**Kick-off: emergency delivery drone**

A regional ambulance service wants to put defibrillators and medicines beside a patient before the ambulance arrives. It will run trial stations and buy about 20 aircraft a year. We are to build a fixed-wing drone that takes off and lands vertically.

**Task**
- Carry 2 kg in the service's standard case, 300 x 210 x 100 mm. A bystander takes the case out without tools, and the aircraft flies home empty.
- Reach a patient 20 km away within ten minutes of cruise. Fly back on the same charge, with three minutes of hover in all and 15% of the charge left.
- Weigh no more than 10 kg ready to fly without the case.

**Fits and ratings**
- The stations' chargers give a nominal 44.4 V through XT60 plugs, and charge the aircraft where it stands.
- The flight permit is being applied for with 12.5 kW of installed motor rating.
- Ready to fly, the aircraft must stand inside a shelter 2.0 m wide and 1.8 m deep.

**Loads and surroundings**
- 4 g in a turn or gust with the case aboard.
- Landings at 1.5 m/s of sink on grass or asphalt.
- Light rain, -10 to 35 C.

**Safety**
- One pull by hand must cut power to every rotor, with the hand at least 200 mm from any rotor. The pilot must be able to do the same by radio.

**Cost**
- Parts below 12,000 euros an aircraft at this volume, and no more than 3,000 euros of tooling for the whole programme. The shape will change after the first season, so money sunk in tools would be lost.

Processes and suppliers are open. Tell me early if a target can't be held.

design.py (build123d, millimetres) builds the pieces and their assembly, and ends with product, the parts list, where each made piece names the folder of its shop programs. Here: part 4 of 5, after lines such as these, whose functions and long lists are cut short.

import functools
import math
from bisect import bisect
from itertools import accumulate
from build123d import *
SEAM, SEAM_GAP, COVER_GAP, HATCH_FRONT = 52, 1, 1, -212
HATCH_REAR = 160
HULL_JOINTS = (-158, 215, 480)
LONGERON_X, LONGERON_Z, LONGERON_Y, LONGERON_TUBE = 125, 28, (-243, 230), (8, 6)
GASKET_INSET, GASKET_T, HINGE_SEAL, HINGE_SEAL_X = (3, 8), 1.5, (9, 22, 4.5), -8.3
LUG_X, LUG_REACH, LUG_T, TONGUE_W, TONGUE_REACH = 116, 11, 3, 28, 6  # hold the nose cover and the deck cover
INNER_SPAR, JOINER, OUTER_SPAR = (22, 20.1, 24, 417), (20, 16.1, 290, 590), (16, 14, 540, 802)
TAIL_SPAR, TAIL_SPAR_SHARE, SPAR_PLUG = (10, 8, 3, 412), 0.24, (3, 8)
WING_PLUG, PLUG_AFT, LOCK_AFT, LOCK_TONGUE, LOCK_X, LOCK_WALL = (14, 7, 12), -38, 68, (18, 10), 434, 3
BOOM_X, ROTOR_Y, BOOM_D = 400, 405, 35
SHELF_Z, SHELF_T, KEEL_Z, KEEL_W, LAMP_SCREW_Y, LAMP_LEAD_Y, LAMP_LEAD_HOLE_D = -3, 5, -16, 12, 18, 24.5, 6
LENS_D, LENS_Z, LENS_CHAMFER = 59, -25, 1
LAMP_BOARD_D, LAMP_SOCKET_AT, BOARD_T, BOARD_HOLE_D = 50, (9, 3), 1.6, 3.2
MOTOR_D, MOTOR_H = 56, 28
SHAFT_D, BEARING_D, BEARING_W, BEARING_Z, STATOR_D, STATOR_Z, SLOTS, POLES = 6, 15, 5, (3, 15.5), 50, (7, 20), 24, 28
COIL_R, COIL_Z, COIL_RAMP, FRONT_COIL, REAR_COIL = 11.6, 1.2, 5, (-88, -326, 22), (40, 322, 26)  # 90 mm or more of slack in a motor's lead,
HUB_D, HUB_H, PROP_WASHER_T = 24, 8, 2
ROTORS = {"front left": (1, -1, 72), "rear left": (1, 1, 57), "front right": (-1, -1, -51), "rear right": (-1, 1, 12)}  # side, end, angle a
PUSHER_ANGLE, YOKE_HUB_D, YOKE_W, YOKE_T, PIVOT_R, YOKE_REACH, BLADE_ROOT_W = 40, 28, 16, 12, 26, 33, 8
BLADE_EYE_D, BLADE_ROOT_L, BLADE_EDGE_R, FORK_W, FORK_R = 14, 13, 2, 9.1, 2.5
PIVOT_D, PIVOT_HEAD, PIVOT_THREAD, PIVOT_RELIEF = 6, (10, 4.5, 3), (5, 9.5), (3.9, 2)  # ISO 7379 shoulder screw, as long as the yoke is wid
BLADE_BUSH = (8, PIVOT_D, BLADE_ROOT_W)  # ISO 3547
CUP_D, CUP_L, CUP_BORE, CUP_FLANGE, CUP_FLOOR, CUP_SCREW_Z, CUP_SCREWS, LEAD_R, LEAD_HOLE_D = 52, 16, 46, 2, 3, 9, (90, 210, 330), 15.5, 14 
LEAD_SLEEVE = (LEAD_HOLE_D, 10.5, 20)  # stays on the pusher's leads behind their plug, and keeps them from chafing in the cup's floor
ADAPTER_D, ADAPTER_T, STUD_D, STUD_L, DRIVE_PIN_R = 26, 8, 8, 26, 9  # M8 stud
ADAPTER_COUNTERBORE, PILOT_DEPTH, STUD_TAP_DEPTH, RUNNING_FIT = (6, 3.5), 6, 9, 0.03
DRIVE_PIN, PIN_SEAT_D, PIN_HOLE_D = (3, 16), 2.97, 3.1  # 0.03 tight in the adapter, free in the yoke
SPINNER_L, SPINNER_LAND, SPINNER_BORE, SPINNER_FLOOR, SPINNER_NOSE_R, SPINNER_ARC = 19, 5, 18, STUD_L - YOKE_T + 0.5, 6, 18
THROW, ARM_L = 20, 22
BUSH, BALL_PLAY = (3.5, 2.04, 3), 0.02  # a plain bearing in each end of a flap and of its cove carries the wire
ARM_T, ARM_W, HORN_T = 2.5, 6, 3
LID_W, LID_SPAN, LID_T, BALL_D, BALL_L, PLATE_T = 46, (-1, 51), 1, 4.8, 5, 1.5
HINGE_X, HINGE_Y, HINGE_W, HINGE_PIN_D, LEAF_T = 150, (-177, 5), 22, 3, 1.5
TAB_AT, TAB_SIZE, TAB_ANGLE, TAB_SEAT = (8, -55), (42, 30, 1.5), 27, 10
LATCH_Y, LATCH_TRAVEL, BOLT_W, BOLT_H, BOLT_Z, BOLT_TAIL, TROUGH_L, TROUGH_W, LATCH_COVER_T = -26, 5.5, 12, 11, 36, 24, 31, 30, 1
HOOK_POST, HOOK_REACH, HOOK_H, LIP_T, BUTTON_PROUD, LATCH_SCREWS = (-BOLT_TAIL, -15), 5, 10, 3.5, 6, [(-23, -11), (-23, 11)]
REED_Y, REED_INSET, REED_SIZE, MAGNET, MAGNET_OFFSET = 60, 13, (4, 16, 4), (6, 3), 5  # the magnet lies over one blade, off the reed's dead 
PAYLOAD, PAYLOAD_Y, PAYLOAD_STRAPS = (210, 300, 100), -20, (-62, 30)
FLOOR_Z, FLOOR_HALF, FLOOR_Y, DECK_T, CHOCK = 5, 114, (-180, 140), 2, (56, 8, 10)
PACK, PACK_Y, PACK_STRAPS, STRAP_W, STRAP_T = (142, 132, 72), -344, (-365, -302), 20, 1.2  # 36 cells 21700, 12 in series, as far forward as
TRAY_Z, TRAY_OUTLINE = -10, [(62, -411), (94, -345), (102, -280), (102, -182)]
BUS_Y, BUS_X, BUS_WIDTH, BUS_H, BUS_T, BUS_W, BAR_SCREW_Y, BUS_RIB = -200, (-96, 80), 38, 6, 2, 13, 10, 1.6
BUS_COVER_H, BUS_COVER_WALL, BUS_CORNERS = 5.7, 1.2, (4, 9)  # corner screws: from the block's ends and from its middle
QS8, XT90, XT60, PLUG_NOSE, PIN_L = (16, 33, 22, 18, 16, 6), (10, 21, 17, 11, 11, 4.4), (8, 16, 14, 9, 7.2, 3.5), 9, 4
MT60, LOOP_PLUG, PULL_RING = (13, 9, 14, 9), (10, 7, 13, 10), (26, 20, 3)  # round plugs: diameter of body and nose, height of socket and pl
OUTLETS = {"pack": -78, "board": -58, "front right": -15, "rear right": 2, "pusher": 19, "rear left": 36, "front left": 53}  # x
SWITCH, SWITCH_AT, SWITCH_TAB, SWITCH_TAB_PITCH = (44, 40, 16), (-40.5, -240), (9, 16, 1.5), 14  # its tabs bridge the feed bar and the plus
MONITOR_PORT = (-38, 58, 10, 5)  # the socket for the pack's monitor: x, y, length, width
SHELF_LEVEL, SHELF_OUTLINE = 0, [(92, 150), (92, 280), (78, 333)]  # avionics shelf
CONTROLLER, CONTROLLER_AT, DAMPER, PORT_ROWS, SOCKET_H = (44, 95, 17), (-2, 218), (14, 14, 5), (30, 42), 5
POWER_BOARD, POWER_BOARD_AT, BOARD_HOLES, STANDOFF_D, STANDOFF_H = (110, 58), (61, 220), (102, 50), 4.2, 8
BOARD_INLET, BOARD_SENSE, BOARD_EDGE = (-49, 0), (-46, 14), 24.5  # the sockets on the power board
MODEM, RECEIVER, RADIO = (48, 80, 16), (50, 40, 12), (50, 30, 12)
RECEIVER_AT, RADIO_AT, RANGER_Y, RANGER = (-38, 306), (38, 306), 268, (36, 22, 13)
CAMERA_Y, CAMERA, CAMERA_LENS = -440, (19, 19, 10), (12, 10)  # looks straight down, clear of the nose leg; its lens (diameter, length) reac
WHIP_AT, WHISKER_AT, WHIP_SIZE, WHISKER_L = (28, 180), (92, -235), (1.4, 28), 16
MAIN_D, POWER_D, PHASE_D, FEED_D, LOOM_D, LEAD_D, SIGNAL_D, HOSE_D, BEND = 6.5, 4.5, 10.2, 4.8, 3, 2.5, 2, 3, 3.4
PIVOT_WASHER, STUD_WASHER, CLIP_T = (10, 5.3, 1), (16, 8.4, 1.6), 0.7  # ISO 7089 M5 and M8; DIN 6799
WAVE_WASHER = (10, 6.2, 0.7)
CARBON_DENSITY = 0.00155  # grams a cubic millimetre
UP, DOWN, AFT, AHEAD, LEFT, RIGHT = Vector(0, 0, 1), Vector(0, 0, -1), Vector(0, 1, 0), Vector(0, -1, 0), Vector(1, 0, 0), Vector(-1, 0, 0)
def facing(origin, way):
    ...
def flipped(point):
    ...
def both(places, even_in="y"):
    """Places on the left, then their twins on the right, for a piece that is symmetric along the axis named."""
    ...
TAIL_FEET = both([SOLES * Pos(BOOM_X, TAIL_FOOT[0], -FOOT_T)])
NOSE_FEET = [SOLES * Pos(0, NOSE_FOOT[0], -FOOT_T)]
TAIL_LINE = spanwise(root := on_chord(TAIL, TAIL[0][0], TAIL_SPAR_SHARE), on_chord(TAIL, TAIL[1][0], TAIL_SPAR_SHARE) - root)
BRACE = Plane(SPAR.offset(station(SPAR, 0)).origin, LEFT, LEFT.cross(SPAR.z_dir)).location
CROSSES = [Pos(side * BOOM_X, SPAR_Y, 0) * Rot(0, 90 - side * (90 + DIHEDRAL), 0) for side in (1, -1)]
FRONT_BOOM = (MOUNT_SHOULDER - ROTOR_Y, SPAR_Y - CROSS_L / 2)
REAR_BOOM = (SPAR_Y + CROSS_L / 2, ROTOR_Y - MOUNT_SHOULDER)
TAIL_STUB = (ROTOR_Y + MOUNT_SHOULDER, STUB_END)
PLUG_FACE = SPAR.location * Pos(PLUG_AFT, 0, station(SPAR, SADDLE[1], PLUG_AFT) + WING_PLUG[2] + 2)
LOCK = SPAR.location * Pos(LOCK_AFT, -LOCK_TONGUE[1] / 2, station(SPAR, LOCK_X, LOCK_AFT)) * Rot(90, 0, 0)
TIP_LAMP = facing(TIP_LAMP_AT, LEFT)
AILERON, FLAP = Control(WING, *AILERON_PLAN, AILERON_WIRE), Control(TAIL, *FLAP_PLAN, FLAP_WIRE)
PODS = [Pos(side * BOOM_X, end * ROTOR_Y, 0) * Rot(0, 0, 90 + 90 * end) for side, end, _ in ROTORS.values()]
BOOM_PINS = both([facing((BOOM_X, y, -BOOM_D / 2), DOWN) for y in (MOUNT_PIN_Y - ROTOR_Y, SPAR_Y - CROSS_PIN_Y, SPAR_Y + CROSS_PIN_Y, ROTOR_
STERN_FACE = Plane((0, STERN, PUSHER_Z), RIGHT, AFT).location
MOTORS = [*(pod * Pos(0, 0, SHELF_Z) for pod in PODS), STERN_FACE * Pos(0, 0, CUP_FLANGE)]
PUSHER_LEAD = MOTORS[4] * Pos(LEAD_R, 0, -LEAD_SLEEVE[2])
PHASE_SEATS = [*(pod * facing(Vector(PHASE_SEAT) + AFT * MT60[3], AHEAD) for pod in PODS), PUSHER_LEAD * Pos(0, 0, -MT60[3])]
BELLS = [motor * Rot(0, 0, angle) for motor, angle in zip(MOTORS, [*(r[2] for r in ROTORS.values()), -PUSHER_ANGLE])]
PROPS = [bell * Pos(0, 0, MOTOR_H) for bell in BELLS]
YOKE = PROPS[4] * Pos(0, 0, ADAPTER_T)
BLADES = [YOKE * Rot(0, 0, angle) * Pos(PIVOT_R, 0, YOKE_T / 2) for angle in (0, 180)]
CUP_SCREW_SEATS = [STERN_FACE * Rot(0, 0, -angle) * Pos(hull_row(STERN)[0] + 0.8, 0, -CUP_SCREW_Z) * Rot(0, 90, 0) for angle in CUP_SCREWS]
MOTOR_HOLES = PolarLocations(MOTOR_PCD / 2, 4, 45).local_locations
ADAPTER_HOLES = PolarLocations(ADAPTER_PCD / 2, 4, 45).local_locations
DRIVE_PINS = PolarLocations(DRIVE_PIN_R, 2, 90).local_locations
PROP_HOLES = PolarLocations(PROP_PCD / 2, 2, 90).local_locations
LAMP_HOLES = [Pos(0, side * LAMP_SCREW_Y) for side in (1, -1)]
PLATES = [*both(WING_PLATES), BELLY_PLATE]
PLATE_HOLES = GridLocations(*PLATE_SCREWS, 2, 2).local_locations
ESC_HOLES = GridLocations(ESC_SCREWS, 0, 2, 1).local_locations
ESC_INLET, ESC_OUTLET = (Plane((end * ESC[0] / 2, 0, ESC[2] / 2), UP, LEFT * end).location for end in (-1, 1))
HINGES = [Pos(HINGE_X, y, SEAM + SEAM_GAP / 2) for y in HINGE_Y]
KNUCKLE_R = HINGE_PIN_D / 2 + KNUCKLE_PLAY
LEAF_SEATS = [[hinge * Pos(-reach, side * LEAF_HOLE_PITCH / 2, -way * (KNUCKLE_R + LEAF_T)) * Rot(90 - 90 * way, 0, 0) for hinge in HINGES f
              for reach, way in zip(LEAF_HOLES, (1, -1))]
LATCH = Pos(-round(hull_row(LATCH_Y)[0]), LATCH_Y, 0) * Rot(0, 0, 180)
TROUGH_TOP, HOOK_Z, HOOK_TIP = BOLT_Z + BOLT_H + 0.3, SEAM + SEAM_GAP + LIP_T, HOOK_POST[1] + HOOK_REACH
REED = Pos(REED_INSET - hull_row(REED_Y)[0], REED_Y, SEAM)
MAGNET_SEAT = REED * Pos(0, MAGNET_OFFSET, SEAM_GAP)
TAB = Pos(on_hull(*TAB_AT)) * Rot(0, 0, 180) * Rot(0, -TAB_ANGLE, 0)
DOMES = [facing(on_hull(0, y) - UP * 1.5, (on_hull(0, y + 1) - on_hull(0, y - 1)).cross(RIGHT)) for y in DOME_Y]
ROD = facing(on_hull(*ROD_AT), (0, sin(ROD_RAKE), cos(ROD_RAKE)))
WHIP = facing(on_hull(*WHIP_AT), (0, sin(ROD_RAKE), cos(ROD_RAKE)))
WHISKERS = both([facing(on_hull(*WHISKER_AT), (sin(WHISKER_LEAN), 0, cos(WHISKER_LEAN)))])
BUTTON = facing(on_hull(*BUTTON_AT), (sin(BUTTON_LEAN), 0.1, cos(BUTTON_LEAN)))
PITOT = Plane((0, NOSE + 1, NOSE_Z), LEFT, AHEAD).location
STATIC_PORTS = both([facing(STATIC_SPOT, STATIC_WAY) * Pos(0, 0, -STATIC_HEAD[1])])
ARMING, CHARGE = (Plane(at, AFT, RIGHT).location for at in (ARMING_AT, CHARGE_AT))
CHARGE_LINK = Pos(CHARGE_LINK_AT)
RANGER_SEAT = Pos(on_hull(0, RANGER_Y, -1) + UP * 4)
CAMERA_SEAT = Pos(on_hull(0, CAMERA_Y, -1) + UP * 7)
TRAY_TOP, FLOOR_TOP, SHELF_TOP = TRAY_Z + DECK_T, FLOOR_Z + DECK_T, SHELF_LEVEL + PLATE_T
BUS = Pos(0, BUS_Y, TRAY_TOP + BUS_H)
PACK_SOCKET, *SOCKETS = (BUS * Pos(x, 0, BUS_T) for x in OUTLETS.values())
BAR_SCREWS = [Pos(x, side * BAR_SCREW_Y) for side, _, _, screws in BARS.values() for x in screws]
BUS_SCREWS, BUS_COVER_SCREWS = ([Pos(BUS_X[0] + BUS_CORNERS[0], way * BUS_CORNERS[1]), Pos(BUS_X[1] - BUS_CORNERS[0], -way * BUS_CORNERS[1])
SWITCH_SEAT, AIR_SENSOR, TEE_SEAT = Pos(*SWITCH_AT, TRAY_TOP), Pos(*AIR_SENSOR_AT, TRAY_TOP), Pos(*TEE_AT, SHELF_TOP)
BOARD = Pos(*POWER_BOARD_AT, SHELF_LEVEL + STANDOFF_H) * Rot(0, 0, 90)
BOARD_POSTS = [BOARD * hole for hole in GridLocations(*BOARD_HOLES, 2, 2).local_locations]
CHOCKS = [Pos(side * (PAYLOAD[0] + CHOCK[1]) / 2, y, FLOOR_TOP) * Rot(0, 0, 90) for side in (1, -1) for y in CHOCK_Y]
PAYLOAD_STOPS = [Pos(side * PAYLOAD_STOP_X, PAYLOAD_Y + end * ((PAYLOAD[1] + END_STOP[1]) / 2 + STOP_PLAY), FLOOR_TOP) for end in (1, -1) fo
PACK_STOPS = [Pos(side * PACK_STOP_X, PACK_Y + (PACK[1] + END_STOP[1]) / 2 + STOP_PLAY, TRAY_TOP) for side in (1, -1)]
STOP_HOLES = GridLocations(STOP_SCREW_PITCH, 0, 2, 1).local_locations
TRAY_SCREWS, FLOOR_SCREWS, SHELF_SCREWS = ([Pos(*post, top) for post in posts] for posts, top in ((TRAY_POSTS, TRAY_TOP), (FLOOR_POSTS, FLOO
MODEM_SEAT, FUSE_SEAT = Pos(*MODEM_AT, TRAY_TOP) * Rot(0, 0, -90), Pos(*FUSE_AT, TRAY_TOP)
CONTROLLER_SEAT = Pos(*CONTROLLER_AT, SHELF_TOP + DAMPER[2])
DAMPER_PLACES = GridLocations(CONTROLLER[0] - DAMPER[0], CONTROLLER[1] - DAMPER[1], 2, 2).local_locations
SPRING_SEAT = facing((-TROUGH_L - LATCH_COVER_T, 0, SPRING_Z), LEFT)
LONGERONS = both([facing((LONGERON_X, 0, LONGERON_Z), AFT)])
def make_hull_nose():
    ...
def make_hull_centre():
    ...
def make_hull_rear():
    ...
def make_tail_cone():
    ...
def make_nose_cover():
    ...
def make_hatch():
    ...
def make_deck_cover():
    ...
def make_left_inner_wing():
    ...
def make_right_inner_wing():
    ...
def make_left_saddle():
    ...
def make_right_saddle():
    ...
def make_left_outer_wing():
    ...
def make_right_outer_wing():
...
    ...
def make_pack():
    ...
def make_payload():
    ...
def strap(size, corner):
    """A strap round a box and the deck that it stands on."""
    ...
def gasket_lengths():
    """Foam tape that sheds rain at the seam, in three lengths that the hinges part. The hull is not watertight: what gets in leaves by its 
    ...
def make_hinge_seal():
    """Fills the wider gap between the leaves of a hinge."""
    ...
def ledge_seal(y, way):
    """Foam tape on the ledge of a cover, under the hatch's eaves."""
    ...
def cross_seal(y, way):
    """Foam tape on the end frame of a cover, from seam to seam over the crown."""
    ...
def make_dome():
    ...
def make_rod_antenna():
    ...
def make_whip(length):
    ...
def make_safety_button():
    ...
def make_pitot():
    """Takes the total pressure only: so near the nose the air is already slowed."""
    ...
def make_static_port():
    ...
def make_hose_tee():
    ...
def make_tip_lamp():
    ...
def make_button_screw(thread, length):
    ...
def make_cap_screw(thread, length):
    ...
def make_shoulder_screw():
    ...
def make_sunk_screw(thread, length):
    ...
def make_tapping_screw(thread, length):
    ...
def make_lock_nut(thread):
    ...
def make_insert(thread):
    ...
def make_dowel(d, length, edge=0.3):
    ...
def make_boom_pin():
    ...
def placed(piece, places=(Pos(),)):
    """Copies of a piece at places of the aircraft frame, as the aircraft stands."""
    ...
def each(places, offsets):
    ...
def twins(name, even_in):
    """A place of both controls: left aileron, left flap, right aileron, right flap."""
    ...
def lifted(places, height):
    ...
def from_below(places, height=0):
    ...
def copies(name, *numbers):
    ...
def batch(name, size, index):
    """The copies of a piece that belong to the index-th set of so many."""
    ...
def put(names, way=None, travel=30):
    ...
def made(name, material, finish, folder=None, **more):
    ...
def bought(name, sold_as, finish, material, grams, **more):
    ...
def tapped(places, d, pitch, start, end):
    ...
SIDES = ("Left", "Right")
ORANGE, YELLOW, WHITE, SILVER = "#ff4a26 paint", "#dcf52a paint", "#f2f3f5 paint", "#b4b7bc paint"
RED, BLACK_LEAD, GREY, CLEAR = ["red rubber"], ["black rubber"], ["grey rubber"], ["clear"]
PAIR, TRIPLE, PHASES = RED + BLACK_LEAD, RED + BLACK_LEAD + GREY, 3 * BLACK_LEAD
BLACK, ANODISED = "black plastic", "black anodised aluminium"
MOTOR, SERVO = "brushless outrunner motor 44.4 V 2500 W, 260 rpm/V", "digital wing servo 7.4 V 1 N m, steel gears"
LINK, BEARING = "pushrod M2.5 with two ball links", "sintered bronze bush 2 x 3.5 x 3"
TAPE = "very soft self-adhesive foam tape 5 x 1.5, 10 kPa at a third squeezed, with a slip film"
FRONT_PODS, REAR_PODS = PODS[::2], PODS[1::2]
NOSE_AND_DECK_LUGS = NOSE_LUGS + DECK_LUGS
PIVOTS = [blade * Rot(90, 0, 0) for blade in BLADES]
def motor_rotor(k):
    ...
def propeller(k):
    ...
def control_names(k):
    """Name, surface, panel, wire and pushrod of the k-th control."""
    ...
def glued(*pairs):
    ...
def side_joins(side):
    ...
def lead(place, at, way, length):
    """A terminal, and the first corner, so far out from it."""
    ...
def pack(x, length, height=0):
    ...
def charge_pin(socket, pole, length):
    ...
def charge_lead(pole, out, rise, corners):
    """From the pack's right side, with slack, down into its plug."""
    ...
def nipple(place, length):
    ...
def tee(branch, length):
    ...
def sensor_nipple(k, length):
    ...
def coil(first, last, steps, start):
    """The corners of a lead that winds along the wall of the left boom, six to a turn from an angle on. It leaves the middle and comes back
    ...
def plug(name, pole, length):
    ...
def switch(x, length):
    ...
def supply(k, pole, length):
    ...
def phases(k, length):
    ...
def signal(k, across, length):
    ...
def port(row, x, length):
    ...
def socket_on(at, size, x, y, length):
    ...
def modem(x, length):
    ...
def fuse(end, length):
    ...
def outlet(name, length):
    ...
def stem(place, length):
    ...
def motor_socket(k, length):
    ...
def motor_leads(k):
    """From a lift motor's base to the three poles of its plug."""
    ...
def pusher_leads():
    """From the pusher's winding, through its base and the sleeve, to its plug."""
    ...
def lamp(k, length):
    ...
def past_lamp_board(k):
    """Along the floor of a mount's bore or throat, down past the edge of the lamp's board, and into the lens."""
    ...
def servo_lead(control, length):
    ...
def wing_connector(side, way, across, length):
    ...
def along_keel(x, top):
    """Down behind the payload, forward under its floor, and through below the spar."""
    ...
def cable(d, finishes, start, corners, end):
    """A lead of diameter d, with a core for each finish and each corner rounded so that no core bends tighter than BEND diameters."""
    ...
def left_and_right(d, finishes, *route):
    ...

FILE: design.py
def harness():
    """Every lead of the aircraft."""
    return [
        # Battery: its two mains, its monitor and its charge lead
        *cable(MAIN_D, RED, pack(-60, 26), [], plug("pack", 1, 50)),
        *cable(MAIN_D, BLACK_LEAD, pack(-50, 36), [], plug("pack", -1, 62)),
        *cable(SIGNAL_D, TRIPLE, pack(MONITOR_PORT[0], 8, SOCKET_H), [(-40, -258, 76), (-96, -240, 38), (-120, -195, 38), (-109, -150, 33), (-109, 136, 32), (-70, 152, 50)], port(-1, -10, 24)),
        *cable(LEAD_D, RED, *charge_lead(1, 22, 16, [(-100, -305, 68)])),
        *cable(LEAD_D, BLACK_LEAD, *charge_lead(-1, 32, 22, [(-106, -305, 72)])),
        # From the socket in the flank to the link socket
        *cable(LEAD_D, RED, charge_pin(CHARGE * Pos(0, 0, -XT60[2]), 1, 18), [(-100, -281, 6)], charge_pin(CHARGE_LINK, 1, 20)),
        *cable(LEAD_D, BLACK_LEAD, charge_pin(CHARGE * Pos(0, 0, -XT60[2]), -1, 11), [(-104, -268, 10)], charge_pin(CHARGE_LINK, -1, 16)),
        # Main switch: the arming plug, the radio's stop contact, and its sensor
        *cable(SIGNAL_D, PAIR, switch(-12, 8), [(-98, -240, 29), (-122, -195, 36), (-113, -150, 30), (-112, 10, 28), (-110, 21, 48)], lead(ARMING, (0, 0, -LOOP_PLUG[2]), DOWN, 12)),
        *cable(SIGNAL_D, PAIR, switch(-4, 14), [(-93, -231, 24), (-94, -196, 23), (-109, -166, 20), (-108, 139, 20), (-79, 162, 26), (-39, 284, 40), (20, 290, 39)], socket_on(RADIO_AT, RADIO, 0, 0, 22)),
        *cable(SIGNAL_D, TRIPLE, switch(4, 20), [(-92, -234, 30), (-96, -195, 27), (-109, -166, 24), (-109, 136, 24), (-70, 150, 44)], port(-2, -13, 16)),
        # Front left controller
        *cable(POWER_D, RED, plug("front left", 1, 16), [(92, -201, 44), (112, -188, -13), (183, -185, -7), (202, -131, -10)], supply(0, 1, 12)),
        *cable(POWER_D, BLACK_LEAD, plug("front left", -1, 16), [(92, -192, 44), (112, -180, -8), (179, -178, -6), (198, -125, -10)], supply(0, -1, 12)),
        # Front right controller
        *cable(POWER_D, RED, plug("front right", 1, 18), [(-48, -177, 40), (-103, -182, 40), (-115, -185, -5), (-180, -177, -4), (-198, -125, -10)], supply(2, 1, 12)),
        *cable(POWER_D, BLACK_LEAD, plug("front right", -1, 22), [(-48, -179, 46), (-103, -187, 46), (-112, -192, -12), (-180, -184, -8), (-202, -131, -11)], supply(2, -1, 12)),
        # Rear left controller
        *cable(POWER_D, RED, plug("rear left", 1, 22), [(105, -195, 49), (122, -168, 12), (121, -75, 10), (119, -45, -2), (190, -45, -6)], supply(1, 1, 12)),
        *cable(POWER_D, BLACK_LEAD, plug("rear left", -1, 19), [(109, -189, 50), (116, -164, 13), (117, -73, 13), (117, -38, -1), (190, -39, -6)], supply(1, -1, 12)),
        # Rear right controller
        *cable(POWER_D, RED, plug("rear right", 1, 18), [(-43, -177, 57), (-105, -174, 53), (-116, -161, 12), (-117, -76, 7), (-116, -38, -13), (-196, -39, -9)], supply(3, 1, 9)),
        *cable(POWER_D, BLACK_LEAD, plug("rear right", -1, 36), [(-26, -183, 69), (-91, -187, 64), (-122, -165, 11), (-120, -78, 19), (-121, -49, -7), (-198, -53, -4)], supply(3, -1, 11)),
        # Pusher controller
        *cable(POWER_D, RED, plug("pusher", 1, 28), [(101, -189, 57), (118, -161, 17), (127, 131, 16), (115, 239, 14), (98, 305, 20), (86, 342, 12), (42, 342, -2), (13, 321, -8)], supply(4, 1, 16)),
        *cable(POWER_D, BLACK_LEAD, plug("pusher", -1, 25), [(113, -183, 59), (114, -158, 20), (118, 140, 17), (102, 230, 13), (84, 336, 14), (40, 348, 6), (7, 331, -4)], supply(4, -1, 12)),
        # Power board, through its fuse
        *cable(LEAD_D, RED, plug("board", 1, 14), [(-20, -236, 44), (49, -264, 44)], fuse(-1, 30)),
        *cable(LEAD_D, RED, fuse(1, 40), [(106, -182, 63), (112, -159, 26), (112, 136, 27), (80, 153, 32)], lead(BOARD * Pos(BOARD_INLET), (0, -2.5, BOARD_T), UP, 21)),
        *cable(LEAD_D, BLACK_LEAD, plug("board", -1, 47), [(103, -178, 68), (107, -161, 24), (111, 144, 24), (81, 158, 34)], lead(BOARD * Pos(BOARD_INLET), (0, 2.5, BOARD_T), UP, 24)),
        # Motors; a lead is coiled in its boom or waves in the tail cone, so that its socket can be drawn out and gripped, or its controller let down
        *left_and_right(PHASE_D, PHASES, phases(0, 7), [(344, -71, 0), (398, -64, -2), *coil(*FRONT_COIL, 240)], motor_socket(0, 6)),
        *left_and_right(PHASE_D, PHASES, phases(1, 6), [(350, 12, 0), (404, 7, -1), *coil(*REAR_COIL, 240)], motor_socket(1, 6)),
        *cable(PHASE_D, PHASES, phases(4, 9), [(4, 482, 22), (50, 510, 36), (-55, 548, 40), (42, 590, 36), (-8, 635, 25), (-10, 672, 28)], motor_socket(4, 12)),
        *(core for k in range(len(PODS)) for core in motor_leads(k)), *pusher_leads(),
        # Left wing: controller signals, lamps and the loom to the outer wing
        *cable(SIGNAL_D, GREY, port(-2, 8, 9), [*along_keel(14, 38), (14, -171, -14), (110, -171, -13), (175, -171, -2), (205, -120, -6)], signal(0, 12, 10)),
        *cable(SIGNAL_D, GREY, port(-2, 18, 9), [(26, 145, 38), (26, 145, -10), (26, -32, -10), (170, -32, -6)], signal(1, 12, 14)),
        *cable(LOOM_D, TRIPLE, port(-2, 3, 13),
              [*along_keel(9, 42), (-2, -187, -16), (107, -179, -14), (171, -192, 0), (207, -158, 7), (340, -83, 8), (380, -56, 4), (400, -56, 4)], wing_connector(0, -1, 0, 12)),
        *cable(SIGNAL_D, PAIR, outlet("front left lamp", 32),
              [*along_keel(19, 42), (19, -166, -10), (110, -168, -8), (171, -170, 0), (215, -168, 4), (339, -89, 3), (383, -74, 3), (391, -75, 3), (397, -100, -12), (399, -119, -13), (400, -130, -15), *past_lamp_board(0)],
              lamp(0, 6)),
        *cable(SIGNAL_D, PAIR, outlet("rear left lamp", 28),
              [(32, 145, 38), (32, 145, -10), (32, -27, -10), (170, -28, -2), (215, 0, 6), (340, 20, 4), (391, 19, 3), (398, 60, -12), (400, 80, -15), *past_lamp_board(1)], lamp(1, 6)),
        # Right wing: controller signals, lamps and the loom to the outer wing
        *cable(SIGNAL_D, GREY, port(-2, -8, 9), [*along_keel(-14, 38), (-14, -171, -14), (-110, -171, -13), (-175, -171, -2), (-205, -120, -6)], signal(2, -12, 10)),
        *cable(SIGNAL_D, GREY, port(-2, -18, 9), [(-26, 145, 38), (-26, 145, -10), (-26, -32, -10), (-170, -32, -6)], signal(3, -12, 14)),
        *cable(LOOM_D, TRIPLE, port(-2, -3, 13),
              [*along_keel(-9, 42), (-12, -182, -17), (-109, -185, -12), (-170, -192, 0), (-205, -156, 7), (-338, -81, 8), (-376, -56, 4), (-403, -54, 1)], wing_connector(1, -1, 0, 13)),
        *cable(SIGNAL_D, PAIR, outlet("front right lamp", 38),
              [*along_keel(-19, 47), (-19, -166, -10), (-110, -168, -8), (-171, -170, 0), (-215, -168, 4), (-340, -90, 4), (-382, -74, 3), (-391, -75, 3), (-397, -100, -12), (-399, -119, -13), (-400, -130, -15), *past_lamp_board(2)],
              lamp(2, 6)),
        *cable(SIGNAL_D, PAIR, outlet("rear right lamp", 44),
              [(-32, 145, 52), (-32, 145, -10), (-32, -27, -10), (-170, -28, -2), (-215, 0, 6), (-340, 20, 4), (-391, 19, 3), (-398, 60, -12), (-400, 80, -15), *past_lamp_board(3)], lamp(3, 6)),
        # Outer wings: servo and tip lamp, with slack to draw the plug out of the root
        *left_and_right(LOOM_D, TRIPLE, wing_connector(0, 1, 2.5, 10), [(468, -84, 2), (490, -40, 4), (515, -68, 3), (541, -32, 5)], servo_lead(AILERON, 23)),
        *left_and_right(SIGNAL_D, PAIR, wing_connector(0, 1, -3.5, 6),
              [(468, -90, -2), (490, -46, -1), (515, -74, -1), (600, -34, 6), (660, -20, 7), (765, 39, 8), (795, 47, 8), (862, 102, 11), (880, 106, 11), (893, 120, 11)],
              lead(TIP_LAMP, (0, 0, -5), DOWN, 5)),
        # Tail servos and pusher signal
        *cable(LOOM_D, TRIPLE, port(2, 12, 10), [(21, 329, 51), (7, 621, 67), (9, 687, 51), (78, 685, 39)], servo_lead(FLAP, 15)),
        *cable(LOOM_D, TRIPLE, port(2, -12, 15), [(-1, 338, 47), (-11, 617, 73), (-13, 687, 49), (-81, 685, 37)], [flipped(p) for p in servo_lead(FLAP, 23)]),
        *cable(SIGNAL_D, GREY, port(2, -4, 9), [(-4, 300, 34), (-9, 345, 0)], signal(4, 12, 10)),
        # Supplies of the avionics
        *cable(FEED_D, PAIR, outlet("left servos", 42), [], port(-1, 17, 22)),
        *cable(FEED_D, PAIR, outlet("right servos", 52), [], port(-1, 11, 32)),
        *cable(SIGNAL_D, PAIR, outlet("controller", 32), [], port(1, 18, 13)),
        *cable(SIGNAL_D, PAIR, outlet("backup", 40), [], port(1, 13, 20)),
        *cable(SIGNAL_D, PAIR, lead(BOARD * Pos(BOARD_SENSE), (0, 0, BOARD_T), UP, 52), [], port(-1, -2, 34)),
        *cable(SIGNAL_D, PAIR, outlet("modem", 44), [(80, 142, 54), (112, 134, 32), (113, -150, 33), (112, -172, 70), (84, -228, 66)], modem(-15, 36)),
        # Links and sensors
        *cable(SIGNAL_D, GREY, port(1, -17, 10), [(-112, 140, 26), (-113, -140, 26), (-108, -160, 29), (-95, -190, 32), (-92, -228, 46), (-20, -226, 50)], modem(-8, 20)),
        *cable(SIGNAL_D, TRIPLE, port(2, -18, 10), [], socket_on(RECEIVER_AT, RECEIVER, 14, 0, 18)),
        *cable(SIGNAL_D, TRIPLE, port(2, 18, 10), [], socket_on(RADIO_AT, RADIO, -14, 0, 18)),
        *cable(SIGNAL_D, TRIPLE, port(2, 4, 8), [], lead(RANGER_SEAT, (2, 8, RANGER[2]), UP, 48)),
        *cable(SIGNAL_D, BLACK_LEAD, modem(-2, 17), [(82, -252, 32), (81, -396, 33), (74, -424, 34)], lead(CAMERA_SEAT, (-4, 6, CAMERA[2]), UP, 39)),  # beside the pack, which lifts out past it
        *cable(SIGNAL_D, PAIR, port(1, 6, 30), [(15, 395, 56), (55, 392, 60)], stem(BUTTON, 14)),
        *cable(SIGNAL_D, PAIR, port(-1, -17, 12), [(-105, 150, 36), (-128, 100, 38)], lead(REED, (0, 0, -4), DOWN, 14)),
        *cable(SIGNAL_D, TRIPLE, port(-2, 13, 16),
              [(70, 150, 44), (109, 136, 29), (109, -160, 29), (108, -210, 33), (92, -240, 26)], lead(AIR_SENSOR, (0, 6, 10 + SOCKET_H), UP, 14)),
        # Antennas; the leads to a cover lie in a loop, so that it lifts far enough to unplug them
        *cable(SIGNAL_D, BLACK_LEAD, port(-1, 5, 36), [(-10, 255, 62), (15, 255, 92)], stem(WHIP, 20)),
        *cable(SIGNAL_D, BLACK_LEAD, socket_on(RADIO_AT, RADIO, 14, 0, 25), [(35, 375, 48), (45, 372, 76)], stem(ROD, 16)),
        *cable(SIGNAL_D, BLACK_LEAD, socket_on(RECEIVER_AT, RECEIVER, 2, 0, 25), [(-38, 465, 42), (-15, 465, 70)], stem(DOMES[0], 20)),
        *cable(SIGNAL_D, BLACK_LEAD, socket_on(RECEIVER_AT, RECEIVER, -10, 0, 28), [(-6, 560, 60)], stem(DOMES[1], 10)),
        *cable(SIGNAL_D, BLACK_LEAD, modem(14, 48), [(20, -330, 84), (-46, -331, 84), (-79, -270, 74)], stem(WHISKERS[1], 14)),
        *cable(SIGNAL_D, BLACK_LEAD, modem(4, 58), [(35, -325, 86), (65, -325, 80)], stem(WHISKERS[0], 14)),
        # The hoses for total and static pressure; those from the ports rise first, so that rain runs back out
        *cable(HOSE_D, CLEAR, nipple(PITOT, 18), [(52, -432, 19), (77, -404, 10)], sensor_nipple(0, 4)),
        *cable(HOSE_D, CLEAR, nipple(STATIC_PORTS[0], 8), [(55, 350, 50), (40, 332, 22)], tee(0, 14)),
        *cable(HOSE_D, CLEAR, nipple(STATIC_PORTS[1], 8), [(-55, 350, 50), (-40, 332, 22)], tee(1, 14)),
        *cable(HOSE_D, CLEAR, tee(2, 18), [(70, 322, 42), (100, 280, 40), (116, 140, 41), (118, -150, 42), (119, -205, 41), (99, -243, 34), (103, -285, 16), (103, -321, 1)], sensor_nipple(1, 6)),
    ]


if __name__ == "__main__":
    lamp_board, lens, tip_lamp = make_lamp_board(), make_lens(), make_tip_lamp()
    gasket, rear_gasket, short_gasket = gasket_lengths()
    assembly = Compound(children=[
        *placed(make_hull_centre()),  # Hull centre
        *placed(make_hull_nose()),  # Hull nose
        *placed(make_hull_rear()),  # Hull rear
        *placed(make_tail_cone()),  # Tail cone
        *placed(make_nose_cover()),  # Nose cover
        *placed(make_hatch()),  # Hatch
        *placed(make_deck_cover()),  # Deck cover
        *placed(make_left_inner_wing()),  # Left inner wing
        *placed(make_right_inner_wing()),  # Right inner wing
        *placed(make_left_saddle()),  # Left saddle
        *placed(make_right_saddle()),  # Right saddle
        *placed(make_left_outer_wing()),  # Left outer wing
        *placed(make_right_outer_wing()),  # Right outer wing
        *placed(make_left_wing_tip()),  # Left wing tip
        *placed(make_right_wing_tip()),  # Right wing tip
        *placed(make_left_aileron()),  # Left aileron
        *placed(make_right_aileron()),  # Right aileron
        *placed(make_left_tail_panel()),  # Left tail panel
        *placed(make_right_tail_panel()),  # Right tail panel
        *placed(make_left_tail_flap()),  # Left tail flap
        *placed(make_right_tail_flap()),  # Right tail flap
        *placed(make_left_tail_fin()),  # Left tail fin
        *placed(make_right_tail_fin()),  # Right tail fin
        *placed(make_nose_foot(), NOSE_FEET),  # Nose foot
        *placed(make_tail_foot(), TAIL_FEET),  # Tail foot
        # Spars and booms
        *placed(make_spar_brace(), [BRACE]),  # Spar brace
        *placed(carbon_tube("Inner spar"), spar_places(INNER_SPAR)),  # Inner spar
        *placed(carbon_tube("Wing joiner"), spar_places(JOINER)),  # Wing joiner
        *placed(carbon_tube("Outer spar"), spar_places(OUTER_SPAR)),  # Outer spar
        *placed(carbon_tube("Tail spar"), spar_places(TAIL_SPAR, TAIL_LINE)),  # Tail spar
        *placed(make_spar_plug(), spar_places(TAIL_SPAR, TAIL_LINE, CARBON["Tail spar"][2])),  # Spar plug
        *placed(carbon_tube("Longeron"), lifted(LONGERONS, LONGERON_Y[0])),  # Longeron
        *placed(make_boom_cross(), CROSSES),  # Boom cross
        *placed(carbon_tube("Front boom"), boom_places(FRONT_BOOM)),  # Front boom
        *placed(carbon_tube("Rear boom"), boom_places(REAR_BOOM)),  # Rear boom
        *placed(carbon_tube("Tail stub"), boom_places(TAIL_STUB)),  # Tail stub
        *placed(make_boom_pin(), BOOM_PINS),  # Boom pin
        *placed(make_insert(4), both([LOCK])),  # Lock insert
        *placed(make_button_screw(4, 10), lifted(both([LOCK]), LOCK_WALL)),  # Wing screw
        *placed(make_wing_socket(), both([PLUG_FACE])),  # Wing socket
        *placed(make_wing_plug(), both([PLUG_FACE])),  # Wing plug
        *placed(tip_lamp, [TIP_LAMP]),  # Left tip lamp
        *placed(tip_lamp, both([TIP_LAMP])[1:]),  # Right tip lamp
        # Pods and rotors
        *placed(make_front_mount(), FRONT_PODS),  # Front mount
        *placed(make_rear_mount(), REAR_PODS),  # Rear mount
        *placed(make_front_pod(), FRONT_PODS),  # Front pod
        *placed(make_rear_pod(), REAR_PODS),  # Rear pod
        *placed(lamp_board, from_below(FRONT_PODS, KEEL_Z)),  # Front lamp board
        *placed(lamp_board, from_below(REAR_PODS, KEEL_Z)),  # Rear lamp board
        *placed(lens, lifted(FRONT_PODS, LENS_Z)),  # Front lens
        *placed(lens, lifted(REAR_PODS, LENS_Z)),  # Rear lens
        *placed(make_sunk_screw(3, 16), from_below(each(PODS, LAMP_HOLES), LENS_Z)),  # Lens screw
        *placed(make_motor_base(), MOTORS),  # Motor base
        *placed(make_motor_winding(), MOTORS),  # Motor stator
        *placed(make_bearing_outer(), each(MOTORS, [Pos(0, 0, z) for z in BEARING_Z])),  # Bearing outer ring
        *placed(make_bearing_inner(), each(BELLS, [Pos(0, 0, z) for z in BEARING_Z])),  # Bearing inner ring
        *placed(make_motor_bell(), BELLS),  # Motor bell
        *placed(make_shaft_clip(), lifted(BELLS, BEARING_Z[0] - CLIP_T)),  # Shaft clip
        *placed(make_button_screw(4, 10), from_below(each(MOTORS[:4], MOTOR_HOLES), -SHELF_T)),  # Motor screw
        *placed(make_clockwise_propeller(), PROPS[0:4:3]),  # Clockwise propeller
        *placed(make_anticlockwise_propeller(), PROPS[1:3]),  # Anticlockwise propeller

        *placed(make_prop_washer(), lifted(PROPS[:4], HUB_H)),  # Prop washer
        *placed(make_button_screw(3, 16), lifted(each(PROPS[:4], PROP_HOLES), HUB_H + PROP_WASHER_T)),  # Prop screw
        # Pusher
        *placed(make_pusher_cup(), [STERN_FACE]),  # Pusher cup
        *placed(tube(*LEAD_SLEEVE), [PUSHER_LEAD]),  # Lead grommet
        *placed(make_sunk_screw(3, 8), CUP_SCREW_SEATS),  # Cup screw
        *placed(make_button_screw(4, 8), from_below(each(MOTORS[4:], MOTOR_HOLES), -CUP_FLOOR)),  # Pusher screw
        *placed(make_prop_adapter(), PROPS[4:]),  # Prop adapter
        *placed(make_cap_screw(3, 10), lifted(each(PROPS[4:], ADAPTER_HOLES), ADAPTER_T - ADAPTER_COUNTERBORE[1])),  # Adapter screw
        *placed(make_dowel(*DRIVE_PIN), each(PROPS[4:], DRIVE_PINS)),  # Drive pin
        *placed(make_yoke(), [YOKE]),  # Yoke
        *placed(make_pusher_blade(), BLADES),  # Pusher blade
        *placed(tube(*WAVE_WASHER), each(PIVOTS, [Rot(turn, 0, 0) * Pos(0, 0, FORK_W / 2 - WAVE_WASHER[2]) for turn in (0, 180)])),  # Blade washer
        *placed(tube(*BLADE_BUSH), lifted(PIVOTS, -BLADE_ROOT_W / 2)),  # Blade bush
        *placed(make_shoulder_screw(), lifted(PIVOTS, YOKE_W / 2)),  # Blade screw
        *placed(tube(*PIVOT_WASHER), from_below(PIVOTS, -YOKE_W / 2)),  # Nut washer
        *placed(make_lock_nut(PIVOT_THREAD[0]), from_below(PIVOTS, -YOKE_W / 2 - PIVOT_WASHER[2])),  # Blade nut
        *placed(tube(*STUD_WASHER), lifted([YOKE], YOKE_T)),  # Stud washer
        *placed(make_lock_nut(8), lifted([YOKE], YOKE_T + STUD_WASHER[2])),  # Stud nut
        *placed(make_spinner(), lifted([YOKE], YOKE_T)),  # Spinner
        *placed(make_button_screw(3, 10), lifted([YOKE], YOKE_T + SPINNER_L)),  # Spinner screw
        # Controls
        *placed(make_aileron_wire(), both([AILERON.wire])),  # Aileron wire
        *placed(make_flap_wire(), both([FLAP.wire])),  # Flap wire
        *placed(tube(*BUSH), twins("flap_bushes", "x")),  # Flap bush
        *placed(tube(*BUSH), twins("cove_bushes", "x")),  # Cove bush
        *placed(make_horn(), twins("horn", "z")),  # Horn
        *placed(make_servo_case(), twins("servo", "x")),  # Servo case
        *placed(make_servo_arm(), twins("arm", "x")),  # Servo arm
        *placed(make_servo_lid(), twins("lid", "x")),  # Servo lid
        *placed(make_tapping_screw(2.2, 9.5), twins("lid_screws", "x")),  # Lid screw
        *placed(make_aileron_rod(), both([AILERON.rod], "z")),  # Aileron rod
        *placed(make_flap_rod(), both([FLAP.rod], "z")),  # Flap rod
        *placed(make_link_ball(), twins("balls", "z")),  # Link ball
        *placed(make_cap_screw(2, 8), twins("ball_screws", "x")),  # Link screw
        # Covers and hatch
        *placed(gasket),  # Gasket
        *placed(rear_gasket),  # Rear gasket
        *placed(short_gasket),  # Short gasket
        *placed(make_hinge_seal(), each(HINGES, [Pos(HINGE_SEAL_X, 0, -KNUCKLE_R)])),  # Hinge seal
        *placed(ledge_seal(HATCH_FRONT - COVER_GAP / 2, 1)),  # Nose seal
        *placed(ledge_seal(HATCH_REAR + COVER_GAP / 2, -1)),  # Deck seal
        *placed(cross_seal(HULL_JOINTS[2] - COVER_GAP, 1)),  # Cone seal
        *placed(make_insert(3), NOSE_AND_DECK_LUGS),  # Cover insert
        *placed(make_button_screw(3, 8), lifted(NOSE_AND_DECK_LUGS, SEAM_GAP + LUG_T)),  # Cover screw
        *placed(make_hull_leaf(), HINGES),  # Hull leaf
        *placed(make_hatch_leaf(), HINGES),  # Hatch leaf
        *placed(make_dowel(HINGE_PIN_D, HINGE_W), each(HINGES, [facing((0, -HINGE_W / 2, 0), AFT)])),  # Hinge pin
        *placed(make_insert(3), LEAF_SEATS[0] + LEAF_SEATS[1]),  # Hinge insert
        *placed(make_button_screw(3, 6), lifted(LEAF_SEATS[0] + LEAF_SEATS[1], LEAF_T)),  # Hinge screw
        *placed(make_pull_tab(), [TAB * Pos(TAB_SIZE[0] / 2 - TAB_SEAT, 0, 0)]),  # Pull tab
        *placed(tube(MAGNET[0], 0, MAGNET[1]), [MAGNET_SEAT]),  # Hatch magnet
        *placed(make_reed_switch(), lifted([REED], -REED_SIZE[2])),  # Reed switch
        *placed(make_latch_bolt(), [LATCH]),  # Latch bolt
        *placed(make_latch_spring(), [LATCH * SPRING_SEAT]),  # Latch spring
        *placed(make_latch_cover(), [LATCH]),  # Latch cover
        *placed(make_tapping_screw(2.9, 9.5), [LATCH * Pos(*at, TROUGH_TOP + LATCH_COVER_T) for at in LATCH_SCREWS]),  # Latch screw
        # Payload bay and battery
        *placed(make_payload_floor(), [Pos(0, 0, FLOOR_Z)]),  # Payload floor
        *placed(make_chock(), CHOCKS),  # Chock
        *placed(make_end_stop(), PAYLOAD_STOPS + PACK_STOPS),  # End stop
        *placed(make_tapping_screw(2.9, 9.5), from_below(each(PAYLOAD_STOPS + PACK_STOPS, STOP_HOLES), -DECK_T)),  # Stop screw
        *placed(make_tapping_screw(2.9, 9.5), FLOOR_SCREWS),  # Floor screw
        *placed(make_payload(), [Pos(0, PAYLOAD_Y, FLOOR_TOP)]),  # Defibrillator
        *placed(strap(PAYLOAD, 8), [Pos(0, y, FLOOR_TOP) for y in PAYLOAD_STRAPS]),  # Payload strap
        *placed(make_battery_tray(), [Pos(0, 0, TRAY_Z)]),  # Battery tray
        *placed(make_tapping_screw(2.9, 9.5), TRAY_SCREWS),  # Tray screw
        *placed(make_pack(), [Pos(0, PACK_Y, TRAY_TOP)]),  # Battery
        *placed(strap(PACK, 4), [Pos(0, y, TRAY_TOP) for y in PACK_STRAPS]),  # Battery strap
        # Power
        *placed(make_bus_block(), [BUS]),  # Bus block
        *placed(make_tapping_screw(2.2, 6.5), from_below(each([BUS], BUS_SCREWS), -BUS_H - DECK_T)),  # Block screw
        *placed(make_minus_bar(), [BUS]),  # Minus bar
        *placed(make_plus_bar(), [BUS]),  # Plus bar
        *placed(make_feed_bar(), [BUS]),  # Feed bar
        *placed(make_tapping_screw(2.2, 6.5), lifted(each([BUS], BAR_SCREWS), BUS_T)),  # Bar screw
        *placed(make_bus_cover(), [BUS]),  # Bus cover
        *placed(make_tapping_screw(2.2, 9.5), lifted(each([BUS], BUS_COVER_SCREWS), BUS_COVER_H - 1.7)),  # Bus cover screw
        *placed(flat_socket(QS8), [PACK_SOCKET]),  # Pack socket
        *placed(flat_plug(QS8), lifted([PACK_SOCKET], QS8[2])),  # Pack plug
        *placed(flat_socket(XT90), SOCKETS),  # Power socket
        *placed(flat_plug(XT90), lifted(SOCKETS, XT90[2])),  # Power plug
        *placed(make_main_switch(), [SWITCH_SEAT]),  # Main switch
        *placed(round_socket(LOOP_PLUG), [ARMING]),  # Arming socket
        *placed(make_arming_plug(), [ARMING]),  # Arming plug
        *placed(flat_socket(XT60), lifted([CHARGE], -XT60[2])),  # Charge socket
        *placed(flat_plug(XT60, 4), [CHARGE]),  # Charge cap
        *placed(flat_socket(XT60), [CHARGE_LINK]),  # Link socket
        *placed(flat_plug(XT60), lifted([CHARGE_LINK], XT60[2])),  # Link plug
        *placed(make_fuse(), [FUSE_SEAT]),  # Board fuse
        *placed(make_cooling_plate(), PLATES),  # Cooling plate
        *placed(make_speed_controller(), PLATES),  # Speed controller
        *placed(flat_plug(XT60), each(PLATES, [ESC_INLET])),  # Supply plug
        *placed(round_plug(MT60), each(PLATES, [ESC_OUTLET])),  # Phase plug
        *placed(round_socket(MT60), PHASE_SEATS),  # Motor socket
        *placed(round_plug(MT60), PHASE_SEATS),  # Motor plug
        *placed(make_button_screw(3, 6), from_below(each(PLATES, ESC_HOLES), -PLATE_T)),  # Controller screw
        *placed(make_tapping_screw(2.9, 9.5), from_below(each(PLATES, PLATE_HOLES), -PLATE_T)),  # Plate screw
        # Avionics
        *placed(make_avionics_shelf(), [Pos(0, 0, SHELF_LEVEL)]),  # Avionics shelf
        *placed(make_tapping_screw(2.9, 9.5), SHELF_SCREWS),  # Shelf screw
        *placed(tube(STANDOFF_D, 3, STANDOFF_H), lifted(BOARD_POSTS, -STANDOFF_H)),  # Standoff
        *placed(make_power_board(), [BOARD]),  # Power board
        *placed(make_button_screw(3, 6), lifted(BOARD_POSTS, BOARD_T)),  # Board screw
        *placed(make_damper(), lifted(each([CONTROLLER_SEAT], DAMPER_PLACES), -DAMPER[2])),  # Damper
        *placed(make_flight_controller(), [CONTROLLER_SEAT]),  # Flight controller
        *placed(make_modem(), [MODEM_SEAT]),  # Modem
        *placed(make_gnss_receiver(), [Pos(*RECEIVER_AT, SHELF_TOP)]),  # Satellite receiver
        *placed(make_radio(), [Pos(*RADIO_AT, SHELF_TOP)]),  # Radio
        *placed(make_air_sensor(), [AIR_SENSOR]),  # Air sensor
        *placed(make_rangefinder(), [RANGER_SEAT]),  # Rangefinder
        *placed(make_landing_camera(), [CAMERA_SEAT]),  # Landing camera
        *placed(make_pitot(), [PITOT]),  # Pitot tube
        *placed(make_static_port(), STATIC_PORTS),  # Static port
        *placed(make_hose_tee(), [TEE_SEAT]),  # Hose tee
        *placed(make_dome(), DOMES),  # Satellite antenna
        *placed(make_rod_antenna(), [ROD]),  # Rod antenna
        *placed(make_whip(WHIP_SIZE[1]), [WHIP]),  # Whip antenna
        *placed(make_whip(WHISKER_L), WHISKERS),  # Whisker antenna
        *placed(make_safety_button(), [BUTTON]),  # Safety button
    ])

    rotors = [f"{name} rotor" for name in ROTORS]
    spins = dict(zip(rotors, (-1, 1, 1, -1)))
    controls = [control_names(k)[0] for k in range(4)]
    servos = [f"{name} servo" for name in controls]
    gaskets = ["Gasket-1", "Rear gasket-1", "Short gasket-1"]
    hatch_copies = ["Hatch-1", *copies("Hatch leaf", 1, 2), *batch("Hinge insert", 4, 1), *batch("Hinge screw", 4, 1), "Pull tab-1", "Hatch magnet-1"]
    blades = ["first blade", "second blade"]
    bar_sockets = ["Pack socket-1", *batch("Power socket", len(SOCKETS), 0)]
    bar_steps = [put("Main switch-1"), put(["Plus bar-1", "Feed bar-1"], DOWN, 10), put(bar_sockets, UP, 10), put("Minus bar-1", DOWN, 10)]  # soldered aside, the switch before the sockets

    product = {
        "name": "Fixed-wing VTOL emergency drone",
        "yearly": 20,
        "pieces": {
            **{name: spec for names, finish in ((["Hull nose", "Hull centre", "Hull rear", "Tail cone", "Nose cover", "Hatch", "Deck cover"], ORANGE),
                                                ([f"{side} {piece}" for side in SIDES for piece in ("tail panel", "tail flap")], ORANGE),
                                                ([f"{side} {piece}" for side in SIDES for piece in ("inner wing", "saddle", "tail fin")] + ["Spar plug"], YELLOW),
                                                ([f"{side} {piece}" for side in SIDES for piece in ("outer wing", "wing tip", "aileron")], WHITE),
                                                (["Front pod", "Rear pod"], SILVER), (["Bus block", "Bus cover", "End stop"], "white plastic"))
               for name in names for spec in made(name, "PA12", finish).values()},
            **made("Front lens", "PETG", "#ff3020 plastic", "lens"), **made("Rear lens", "PETG", "#40ff90 plastic", "lens"),
            **made("Boom cross", "aluminium 6061-T6", ANODISED), **made("Spar brace", "aluminium 6061-T6", ANODISED),
            **made("Front mount", "aluminium 6061-T6", ANODISED), **made("Rear mount", "aluminium 6061-T6", ANODISED),
            **made("Pusher cup", "aluminium 6061-T6", "aluminium"), **made("Spinner", "aluminium 6061-T6", "aluminium"),
            **made("Prop adapter", "aluminium 7075-T6", ANODISED), **made("Yoke", "aluminium 7075-T6", ANODISED),
            **made("Prop washer", "aluminium 5052-H32", "aluminium"), **made("Horn", "aluminium 5052-H32", ANODISED), **made("Servo lid", "aluminium 5052-H32", "aluminium"),
            **made("Cooling plate", "aluminium 5052-H32", "aluminium"), **made("Avionics shelf", "aluminium 5052-H32", "aluminium"),
            **made("Battery tray", "phenolic laminate", "brown plastic"), **made("Payload floor", "phenolic laminate", "brown plastic"),
            **made("Minus bar", "copper", "tin"), **made("Plus bar", "copper", "tin"), **made("Feed bar", "copper", "tin"),
            **made("Hull leaf", "stainless steel 304", "stainless steel"), **made("Hatch leaf", "stainless steel 304", "stainless steel"),
            **made("Latch cover", "stainless steel 304", "stainless steel"), **made("Latch spring", "stainless steel 304", "stainless steel"),
            **made("Aileron wire", "stainless steel 304", "stainless steel"), **made("Flap wire", "stainless steel 304", "stainless steel"),
            **made("Latch bolt", "acetal (POM)", BLACK), **made("Pull tab", "rubber", "#dcf52a rubber"),
            **made("Nose foot", "foam", "black foam"), **made("Tail foot", "rubber", "black rubber"),
            **made("Chock", "foam", "dark grey foam"), **made("Damper", "foam", "dark grey foam"), **made("Hinge seal", "foam", "black foam"),
            **made("Power board", "FR4", "green"), **made("Front lamp board", "FR4", "white"), **made("Rear lamp board", "FR4", "white"),
            **{name: {"bought": "carbon fibre tube {:g} x {:g}, {:g} long, chamfered".format(*size) + ", drilled for two pins" * ("boom" in name),
                      "material": "carbon fibre", "finish": "#8f949b paint" if size[0] == BOOM_D else BLACK,
                      "grams": round(CARBON_DENSITY * math.pi / 4 * (size[0] ** 2 - size[1] ** 2) * size[2])} for name, size in CARBON.items()},
            **bought("Motor base", MOTOR, ANODISED, "aluminium", 20, threads=tapped(MOTOR_HOLES, 4, 0.7, 0, 6)),
            **bought("Motor stator", MOTOR, "copper", "steel", 135),
            **bought("Motor bell", MOTOR, "black paint", "steel", 78, threads=tapped(PROP_HOLES + ADAPTER_HOLES, 3, 0.5, MOTOR_H, BEARING_Z[1] + BEARING_W)),
            **bought("Bearing outer ring", MOTOR, "steel", "steel", 3), **bought("Bearing inner ring", MOTOR, "steel", "steel", 1), **bought("Shaft clip", MOTOR, "steel", "steel", 0.2),
            **bought("Clockwise propeller", "carbon propeller 17 x 5.8 inch, clockwise", "#34363a plastic", "carbon fibre", 27),
            **bought("Anticlockwise propeller", "carbon propeller 17 x 5.8 inch, anticlockwise", "#34363a plastic", "carbon fibre", 27),
            **bought("Pusher blade", "carbon folding propeller blade 17 x 10 inch, 8 mm root with an 8 mm eye", "#1c1c1e plastic", "carbon fibre", 19),
            **bought("Blade bush", "steel-backed plain bush ISO 3547, 6 x 8 x 8, PTFE lined", "bronze", "steel", 1.3),
            **bought("Blade screw", "shoulder screw ISO 7379, 6 x 16, M5, class 12.9", "blackened steel", "steel", 7,
                     threads=[{"male": True, "d": PIVOT_THREAD[0], "pitch": 0.8, "from": [0, 0, -YOKE_W], "to": [0, 0, -YOKE_W - PIVOT_THREAD[1]]}]),
            **bought("Speed controller", "brushless speed controller 44.4 V 80 A with limits for speed, peak and lasting current, XT60 and MT60 sockets", ANODISED, "aluminium", 75, threads=tapped(ESC_HOLES, 3, 0.5, 0, 6)),
            **bought("Servo case", SERVO, "#b02020 paint", "aluminium", 26),
            **bought("Servo arm", SERVO, ANODISED, "aluminium", 2, threads=tapped([Pos(0, -ARM_L)], 2, 0.4, BALL_L / 2, BALL_L / 2 + ARM_T)),
            **bought("Aileron rod", LINK, BLACK, "steel", 5), **bought("Flap rod", LINK, BLACK, "steel", 3), **bought("Link ball", LINK, "brass", "brass", 0.4),
            **bought("Battery", "lithium-ion battery 44.4 V 13.5 Ah 180 A, 300 A for 10 s, with fuse, protection, thermistor, CAN monitor socket and charge lead", "#2a3f66 plastic", "lithium-ion cells", 2600),
            **bought("Pack socket", "QS8 socket 150 A, 300 A for 10 s", BLACK, "PA6", 18), **bought("Pack plug", "QS8 anti-spark plug 150 A, 300 A for 10 s", BLACK, "PA6", 20),
            **bought("Power socket", "XT90 socket 90 A", "yellow plastic", "PA6", 7), **bought("Power plug", "XT90 plug 90 A", "yellow plastic", "PA6", 8),
            **bought("Supply plug", "XT60 plug 60 A", "yellow plastic", "PA6", 4), **bought("Phase plug", "MT60 three-pole plug 60 A", "yellow plastic", "PA6", 4),
            **bought("Motor plug", "MT60 three-pole plug 60 A", "yellow plastic", "PA6", 4), **bought("Motor socket", "MT60 three-pole socket 60 A", "yellow plastic", "PA6", 4),
            **bought("Main switch", "solid-state main switch 60 V 200 A, 400 A for 10 s, with soft start and a sensor for current and voltage", ANODISED, "aluminium", 55),
            **bought("Arming socket", "two-pole panel socket 1 A", BLACK, "PA6", 2), **bought("Arming plug", "two-pole loop plug 1 A with pull ring", "#c0281e plastic", "PA6", 3),
            **bought("Charge socket", "XT60 socket 60 A", "yellow plastic", "PA6", 4), **bought("Charge cap", "dust cap for an XT60 socket", BLACK, "PP", 1),
            **bought("Link socket", "XT60 socket 60 A", "yellow plastic", "PA6", 4), **bought("Link plug", "XT60 plug 60 A", "yellow plastic", "PA6", 4),
            **bought("Board fuse", "blade fuse 58 V 10 A in its holder", BLACK, "PA6", 6),
            **bought("Boom pin", "grooved pin with round head ISO 8746, 3 x 4", "stainless steel", "steel", 0.4),
            **bought("Blade washer", "wave spring washer 6.2 x 10 x 0.2, 1 high free, 18 N at 0.55", "stainless steel", "spring steel", 0.08, flexible=True),
            **bought("Lead grommet", "neoprene sleeve grommet 10.5 x 14 x 20", "black rubber", "rubber", 1.8),
            **bought("Flap bush", BEARING, "bronze", "sintered bronze", 0.13), **bought("Cove bush", BEARING, "bronze", "sintered bronze", 0.13),
            **bought("Wing socket", "keyed five-pole socket 5 A", BLACK, "PA6", 2), **bought("Wing plug", "keyed five-pole plug 5 A", BLACK, "PA6", 2),
            **bought("Flight controller", "flight controller 5 V 3 W with ADS-B receiver, two supply inputs and two servo rails", "#e8731a plastic", "aluminium", 75),
            **bought("Modem", "LTE modem and companion computer 5 V 5 W", ANODISED, "aluminium", 60),
            **bought("Satellite receiver", "dual-antenna GNSS receiver with heading 5 V 1 W", BLACK, "ABS", 25), **bought("Radio", "telemetry radio 868 MHz 5 V 2 W with a stop contact", BLACK, "ABS", 20),
            **bought("Air sensor", "differential airspeed sensor 5 V", BLACK, "ABS", 6), **bought("Rangefinder", "laser rangefinder 5 V 0.5 W", BLACK, "ABS", 12),
            **bought("Landing camera", "USB camera 5 V 1 W, lens of at least 90 degrees both ways", BLACK, "ABS", 10),
            **bought("Pitot tube", "pitot tube 4.5 mm", "aluminium", "aluminium", 3), **bought("Reed switch", "reed switch 5 V", BLACK, "ABS", 1),
            **bought("Static port", "flush static port 9 mm with a hose nipple", ORANGE, "aluminium", 1), **bought("Hose tee", "hose tee 2 mm", "white plastic", "PA6", 0.5),
            **bought("Satellite antenna", "GNSS dome antenna 30 mm", "white plastic", "ABS", 12), **bought("Rod antenna", "rod antenna 868 MHz", "#ff4a26 plastic", "PC", 6),
            **bought("Whip antenna", "wire antenna 1090 MHz", "blackened steel", "steel", 3), **bought("Whisker antenna", "wire antenna LTE", "blackened steel", "steel", 3),
            **bought("Safety button", "push button 5 V, 6 mm", BLACK, "ABS", 2),
            **bought("Left tip lamp", "LED position lamp 7.4 V 1 W, red", "#ff7a40 plastic", "PC", 1), **bought("Right tip lamp", "LED position lamp 7.4 V 1 W, green", "#40ff90 plastic", "PC", 1),
            **bought("Gasket", TAPE, "black foam", "foam", 2), **bought("Rear gasket", TAPE, "black foam", "foam", 0.7), **bought("Short gasket", TAPE, "black foam", "foam", 0.3),
            **bought("Nose seal", TAPE, "black foam", "foam", 0.5), **bought("Deck seal", TAPE, "black foam", "foam", 0.5), **bought("Cone seal", TAPE, "black foam", "foam", 0.4),
            **bought("Battery strap", "hook-and-loop strap 20 mm", "black fabric", "webbing", 7, flexible=True),
            **bought("Payload strap", "hook-and-loop strap 20 mm", "black fabric", "webbing", 10, flexible=True),
            **bought("Defibrillator", "defibrillator in its case 300 x 210 x 100", "#e8c820 plastic", "ABS", 2000, prop=True),
            **{name: {"bought": standard} for standard, names in {
                "ISO7380 M3x6": ["Hinge screw", "Controller screw", "Board screw"], "ISO7380 M3x8": ["Cover screw"], "ISO7380 M3x10": ["Spinner screw"],
                "ISO10642 M3x16": ["Lens screw"], "ISO7380 M3x16": ["Prop screw"], "ISO7380 M4x8": ["Pusher screw"], "ISO7380 M4x10": ["Motor screw", "Wing screw"],
                "ISO4762 M2x8": ["Link screw"], "ISO4762 M3x10": ["Adapter screw"], "ISO10642 M3x8": ["Cup screw"],
                "TAPPING 2.2x6.5": ["Bar screw", "Block screw"], "TAPPING 2.2x9.5": ["Lid screw", "Bus cover screw"],
                "TAPPING 2.9x9.5": ["Latch screw", "Floor screw", "Tray screw", "Plate screw", "Shelf screw", "Stop screw"],
                "ISO7040 M5": ["Blade nut"], "ISO7040 M8": ["Stud nut"], "ISO7089 M5": ["Nut washer"], "ISO7089 M8": ["Stud washer"], "ISO2338 3x16": ["Drive pin"], "ISO2338 3x22": ["Hinge pin"],
                "INSERT M3x4": ["Cover insert", "Hinge insert"], "INSERT M4x6": ["Lock insert"], "STANDOFF M3x8": ["Standoff"], "MAGNET 6x3": ["Hatch magnet"]}.items() for name in names},
        },
        "bodies": {
            "frame": ["Hull centre-1"],
            **{rotor: [*motor_rotor(k), propeller(k), f"Prop washer-{k + 1}", *batch("Prop screw", 2, k)] for k, rotor in enumerate(rotors)},
            "pusher": [*motor_rotor(4), "Prop adapter-1", *batch("Adapter screw", 4, 0), "Yoke-1", *(f"{name}-{n}" for name in ("Drive pin", "Blade screw", "Nut washer", "Blade nut") for n in (1, 2)),
                       *batch("Blade washer", 4, 0), "Stud washer-1", "Stud nut-1", "Spinner-1", "Spinner screw-1"],
            **{name: [f"Pusher blade-{k + 1}", f"Blade bush-{k + 1}"] for k, name in enumerate(blades)},
            **{f"{name} arm": [f"Servo arm-{k + 1}", f"Link ball-{2 * k + 1}", f"Link screw-{2 * k + 1}"] for k, name in enumerate(controls)},
            **{f"{name} rod": [control_names(k)[4]] for k, name in enumerate(controls)},
            **{name: [control_names(k)[1], f"Horn-{k + 1}", *batch("Flap bush", 2, k), f"Link ball-{2 * k + 2}", f"Link screw-{2 * k + 2}"] for k, name in enumerate(controls)},
            "hatch": hatch_copies,
            "latch": ["Latch bolt-1"],
        },
        # Glue is epoxy, but silicone round antennas, probes, camera, button, hinge wires and the pusher's plug, double-sided tape under the electronic units and the tee, retaining compound
        #   on the hinge pins and threadlocker on the spinner's screw. The other machine screws in metal take threadlocker too, but are not listed
        "joins": [
            *side_joins(0), *side_joins(1),
            *glued(("Hull centre-1", ["Hull nose-1", "Hull rear-1", "Spar brace-1", "Reed switch-1", "Arming socket-1", *gaskets]),
                   ("Hull rear-1", ["Tail cone-1", "Rangefinder-1", *copies("Static port", 1, 2)]), ("Lead grommet-1", "Motor plug-5"),
                   ("Hull nose-1", ["Nose foot-1", "Pitot tube-1", "Landing camera-1", "Charge socket-1", "Link socket-1"]), ("Tail cone-1", "Satellite antenna-2"), ("Hatch-1", ["Pull tab-1", "Hatch magnet-1"]),
                   ("Nose cover-1", [*copies("Whisker antenna", 1, 2), "Nose seal-1"]),
                   ("Deck cover-1", ["Satellite antenna-1", "Rod antenna-1", "Whip antenna-1", "Safety button-1", "Deck seal-1", "Cone seal-1"]),
                   ("Spinner screw-1", "Prop adapter-1"), *((f"Hull leaf-{n}", [f"Hinge pin-{n}", f"Hinge seal-{n}"]) for n in (1, 2)),
                   ("Payload floor-1", batch("Chock", 4, 0)), ("Battery tray-1", ["Main switch-1", "Air sensor-1", "Modem-1", "Board fuse-1"]),
                   ("Flight controller-1", batch("Damper", 4, 0)),
                   ("Avionics shelf-1", [*batch("Damper", 4, 0), "Satellite receiver-1", "Radio-1", "Hose tee-1"])),
            *([insert, shell, "press"] for shell, inserts in {
                "Hull nose-1": [*copies("Cover insert", 1, 2), *copies("Hinge insert", 1, 2)], "Hull centre-1": [*copies("Cover insert", 3, 4), *copies("Hinge insert", 3, 4)],
                "Hatch-1": batch("Hinge insert", 4, 1), "Left saddle-1": ["Lock insert-1"], "Right saddle-1": ["Lock insert-2"], "Avionics shelf-1": batch("Standoff", 4, 0),
                "Prop adapter-1": copies("Drive pin", 1, 2), "Pusher cup-1": ["Lead grommet-1"],
                "Pusher blade-1": ["Blade bush-1"], "Pusher blade-2": ["Blade bush-2"]}.items() for insert in inserts),
            *([pin, f"{seat}-{side + 1}", "press"] for side in (0, 1) for pin, seat in zip(batch("Boom pin", 4, side), ("Front mount", "Boom cross", "Boom cross", "Rear mount"))),
            *([socket, f"{bar} bar-1", "solder"] for socket, x in zip(bar_sockets, OUTLETS.values()) for bar in ("Minus", "Feed" if x < SWITCH_AT[0] else "Plus")),
            *(["Main switch-1", f"{bar} bar-1", "solder"] for bar in ("Feed", "Plus")),
            *([f"{male}-{k + 1}", f"{female}-{k + 1}", "press"] for male, female, count in (
                ("Pack plug", "Pack socket", 1), ("Power plug", "Power socket", len(SOCKETS)), ("Supply plug", "Speed controller", 5), ("Phase plug", "Speed controller", 5),
                ("Motor plug", "Motor socket", 5), ("Wing plug", "Wing socket", 2), ("Arming plug", "Arming socket", 1), ("Charge cap", "Charge socket", 1),
                ("Link plug", "Link socket", 1)) for k in range(count)),
            *([f"Battery strap-{n}", held, "tie"] for held in ("Battery-1", "Battery tray-1") for n in (1, 2)), *([f"Payload strap-{n}", "Payload floor-1", "tie"] for n in (1, 2)),
        ],
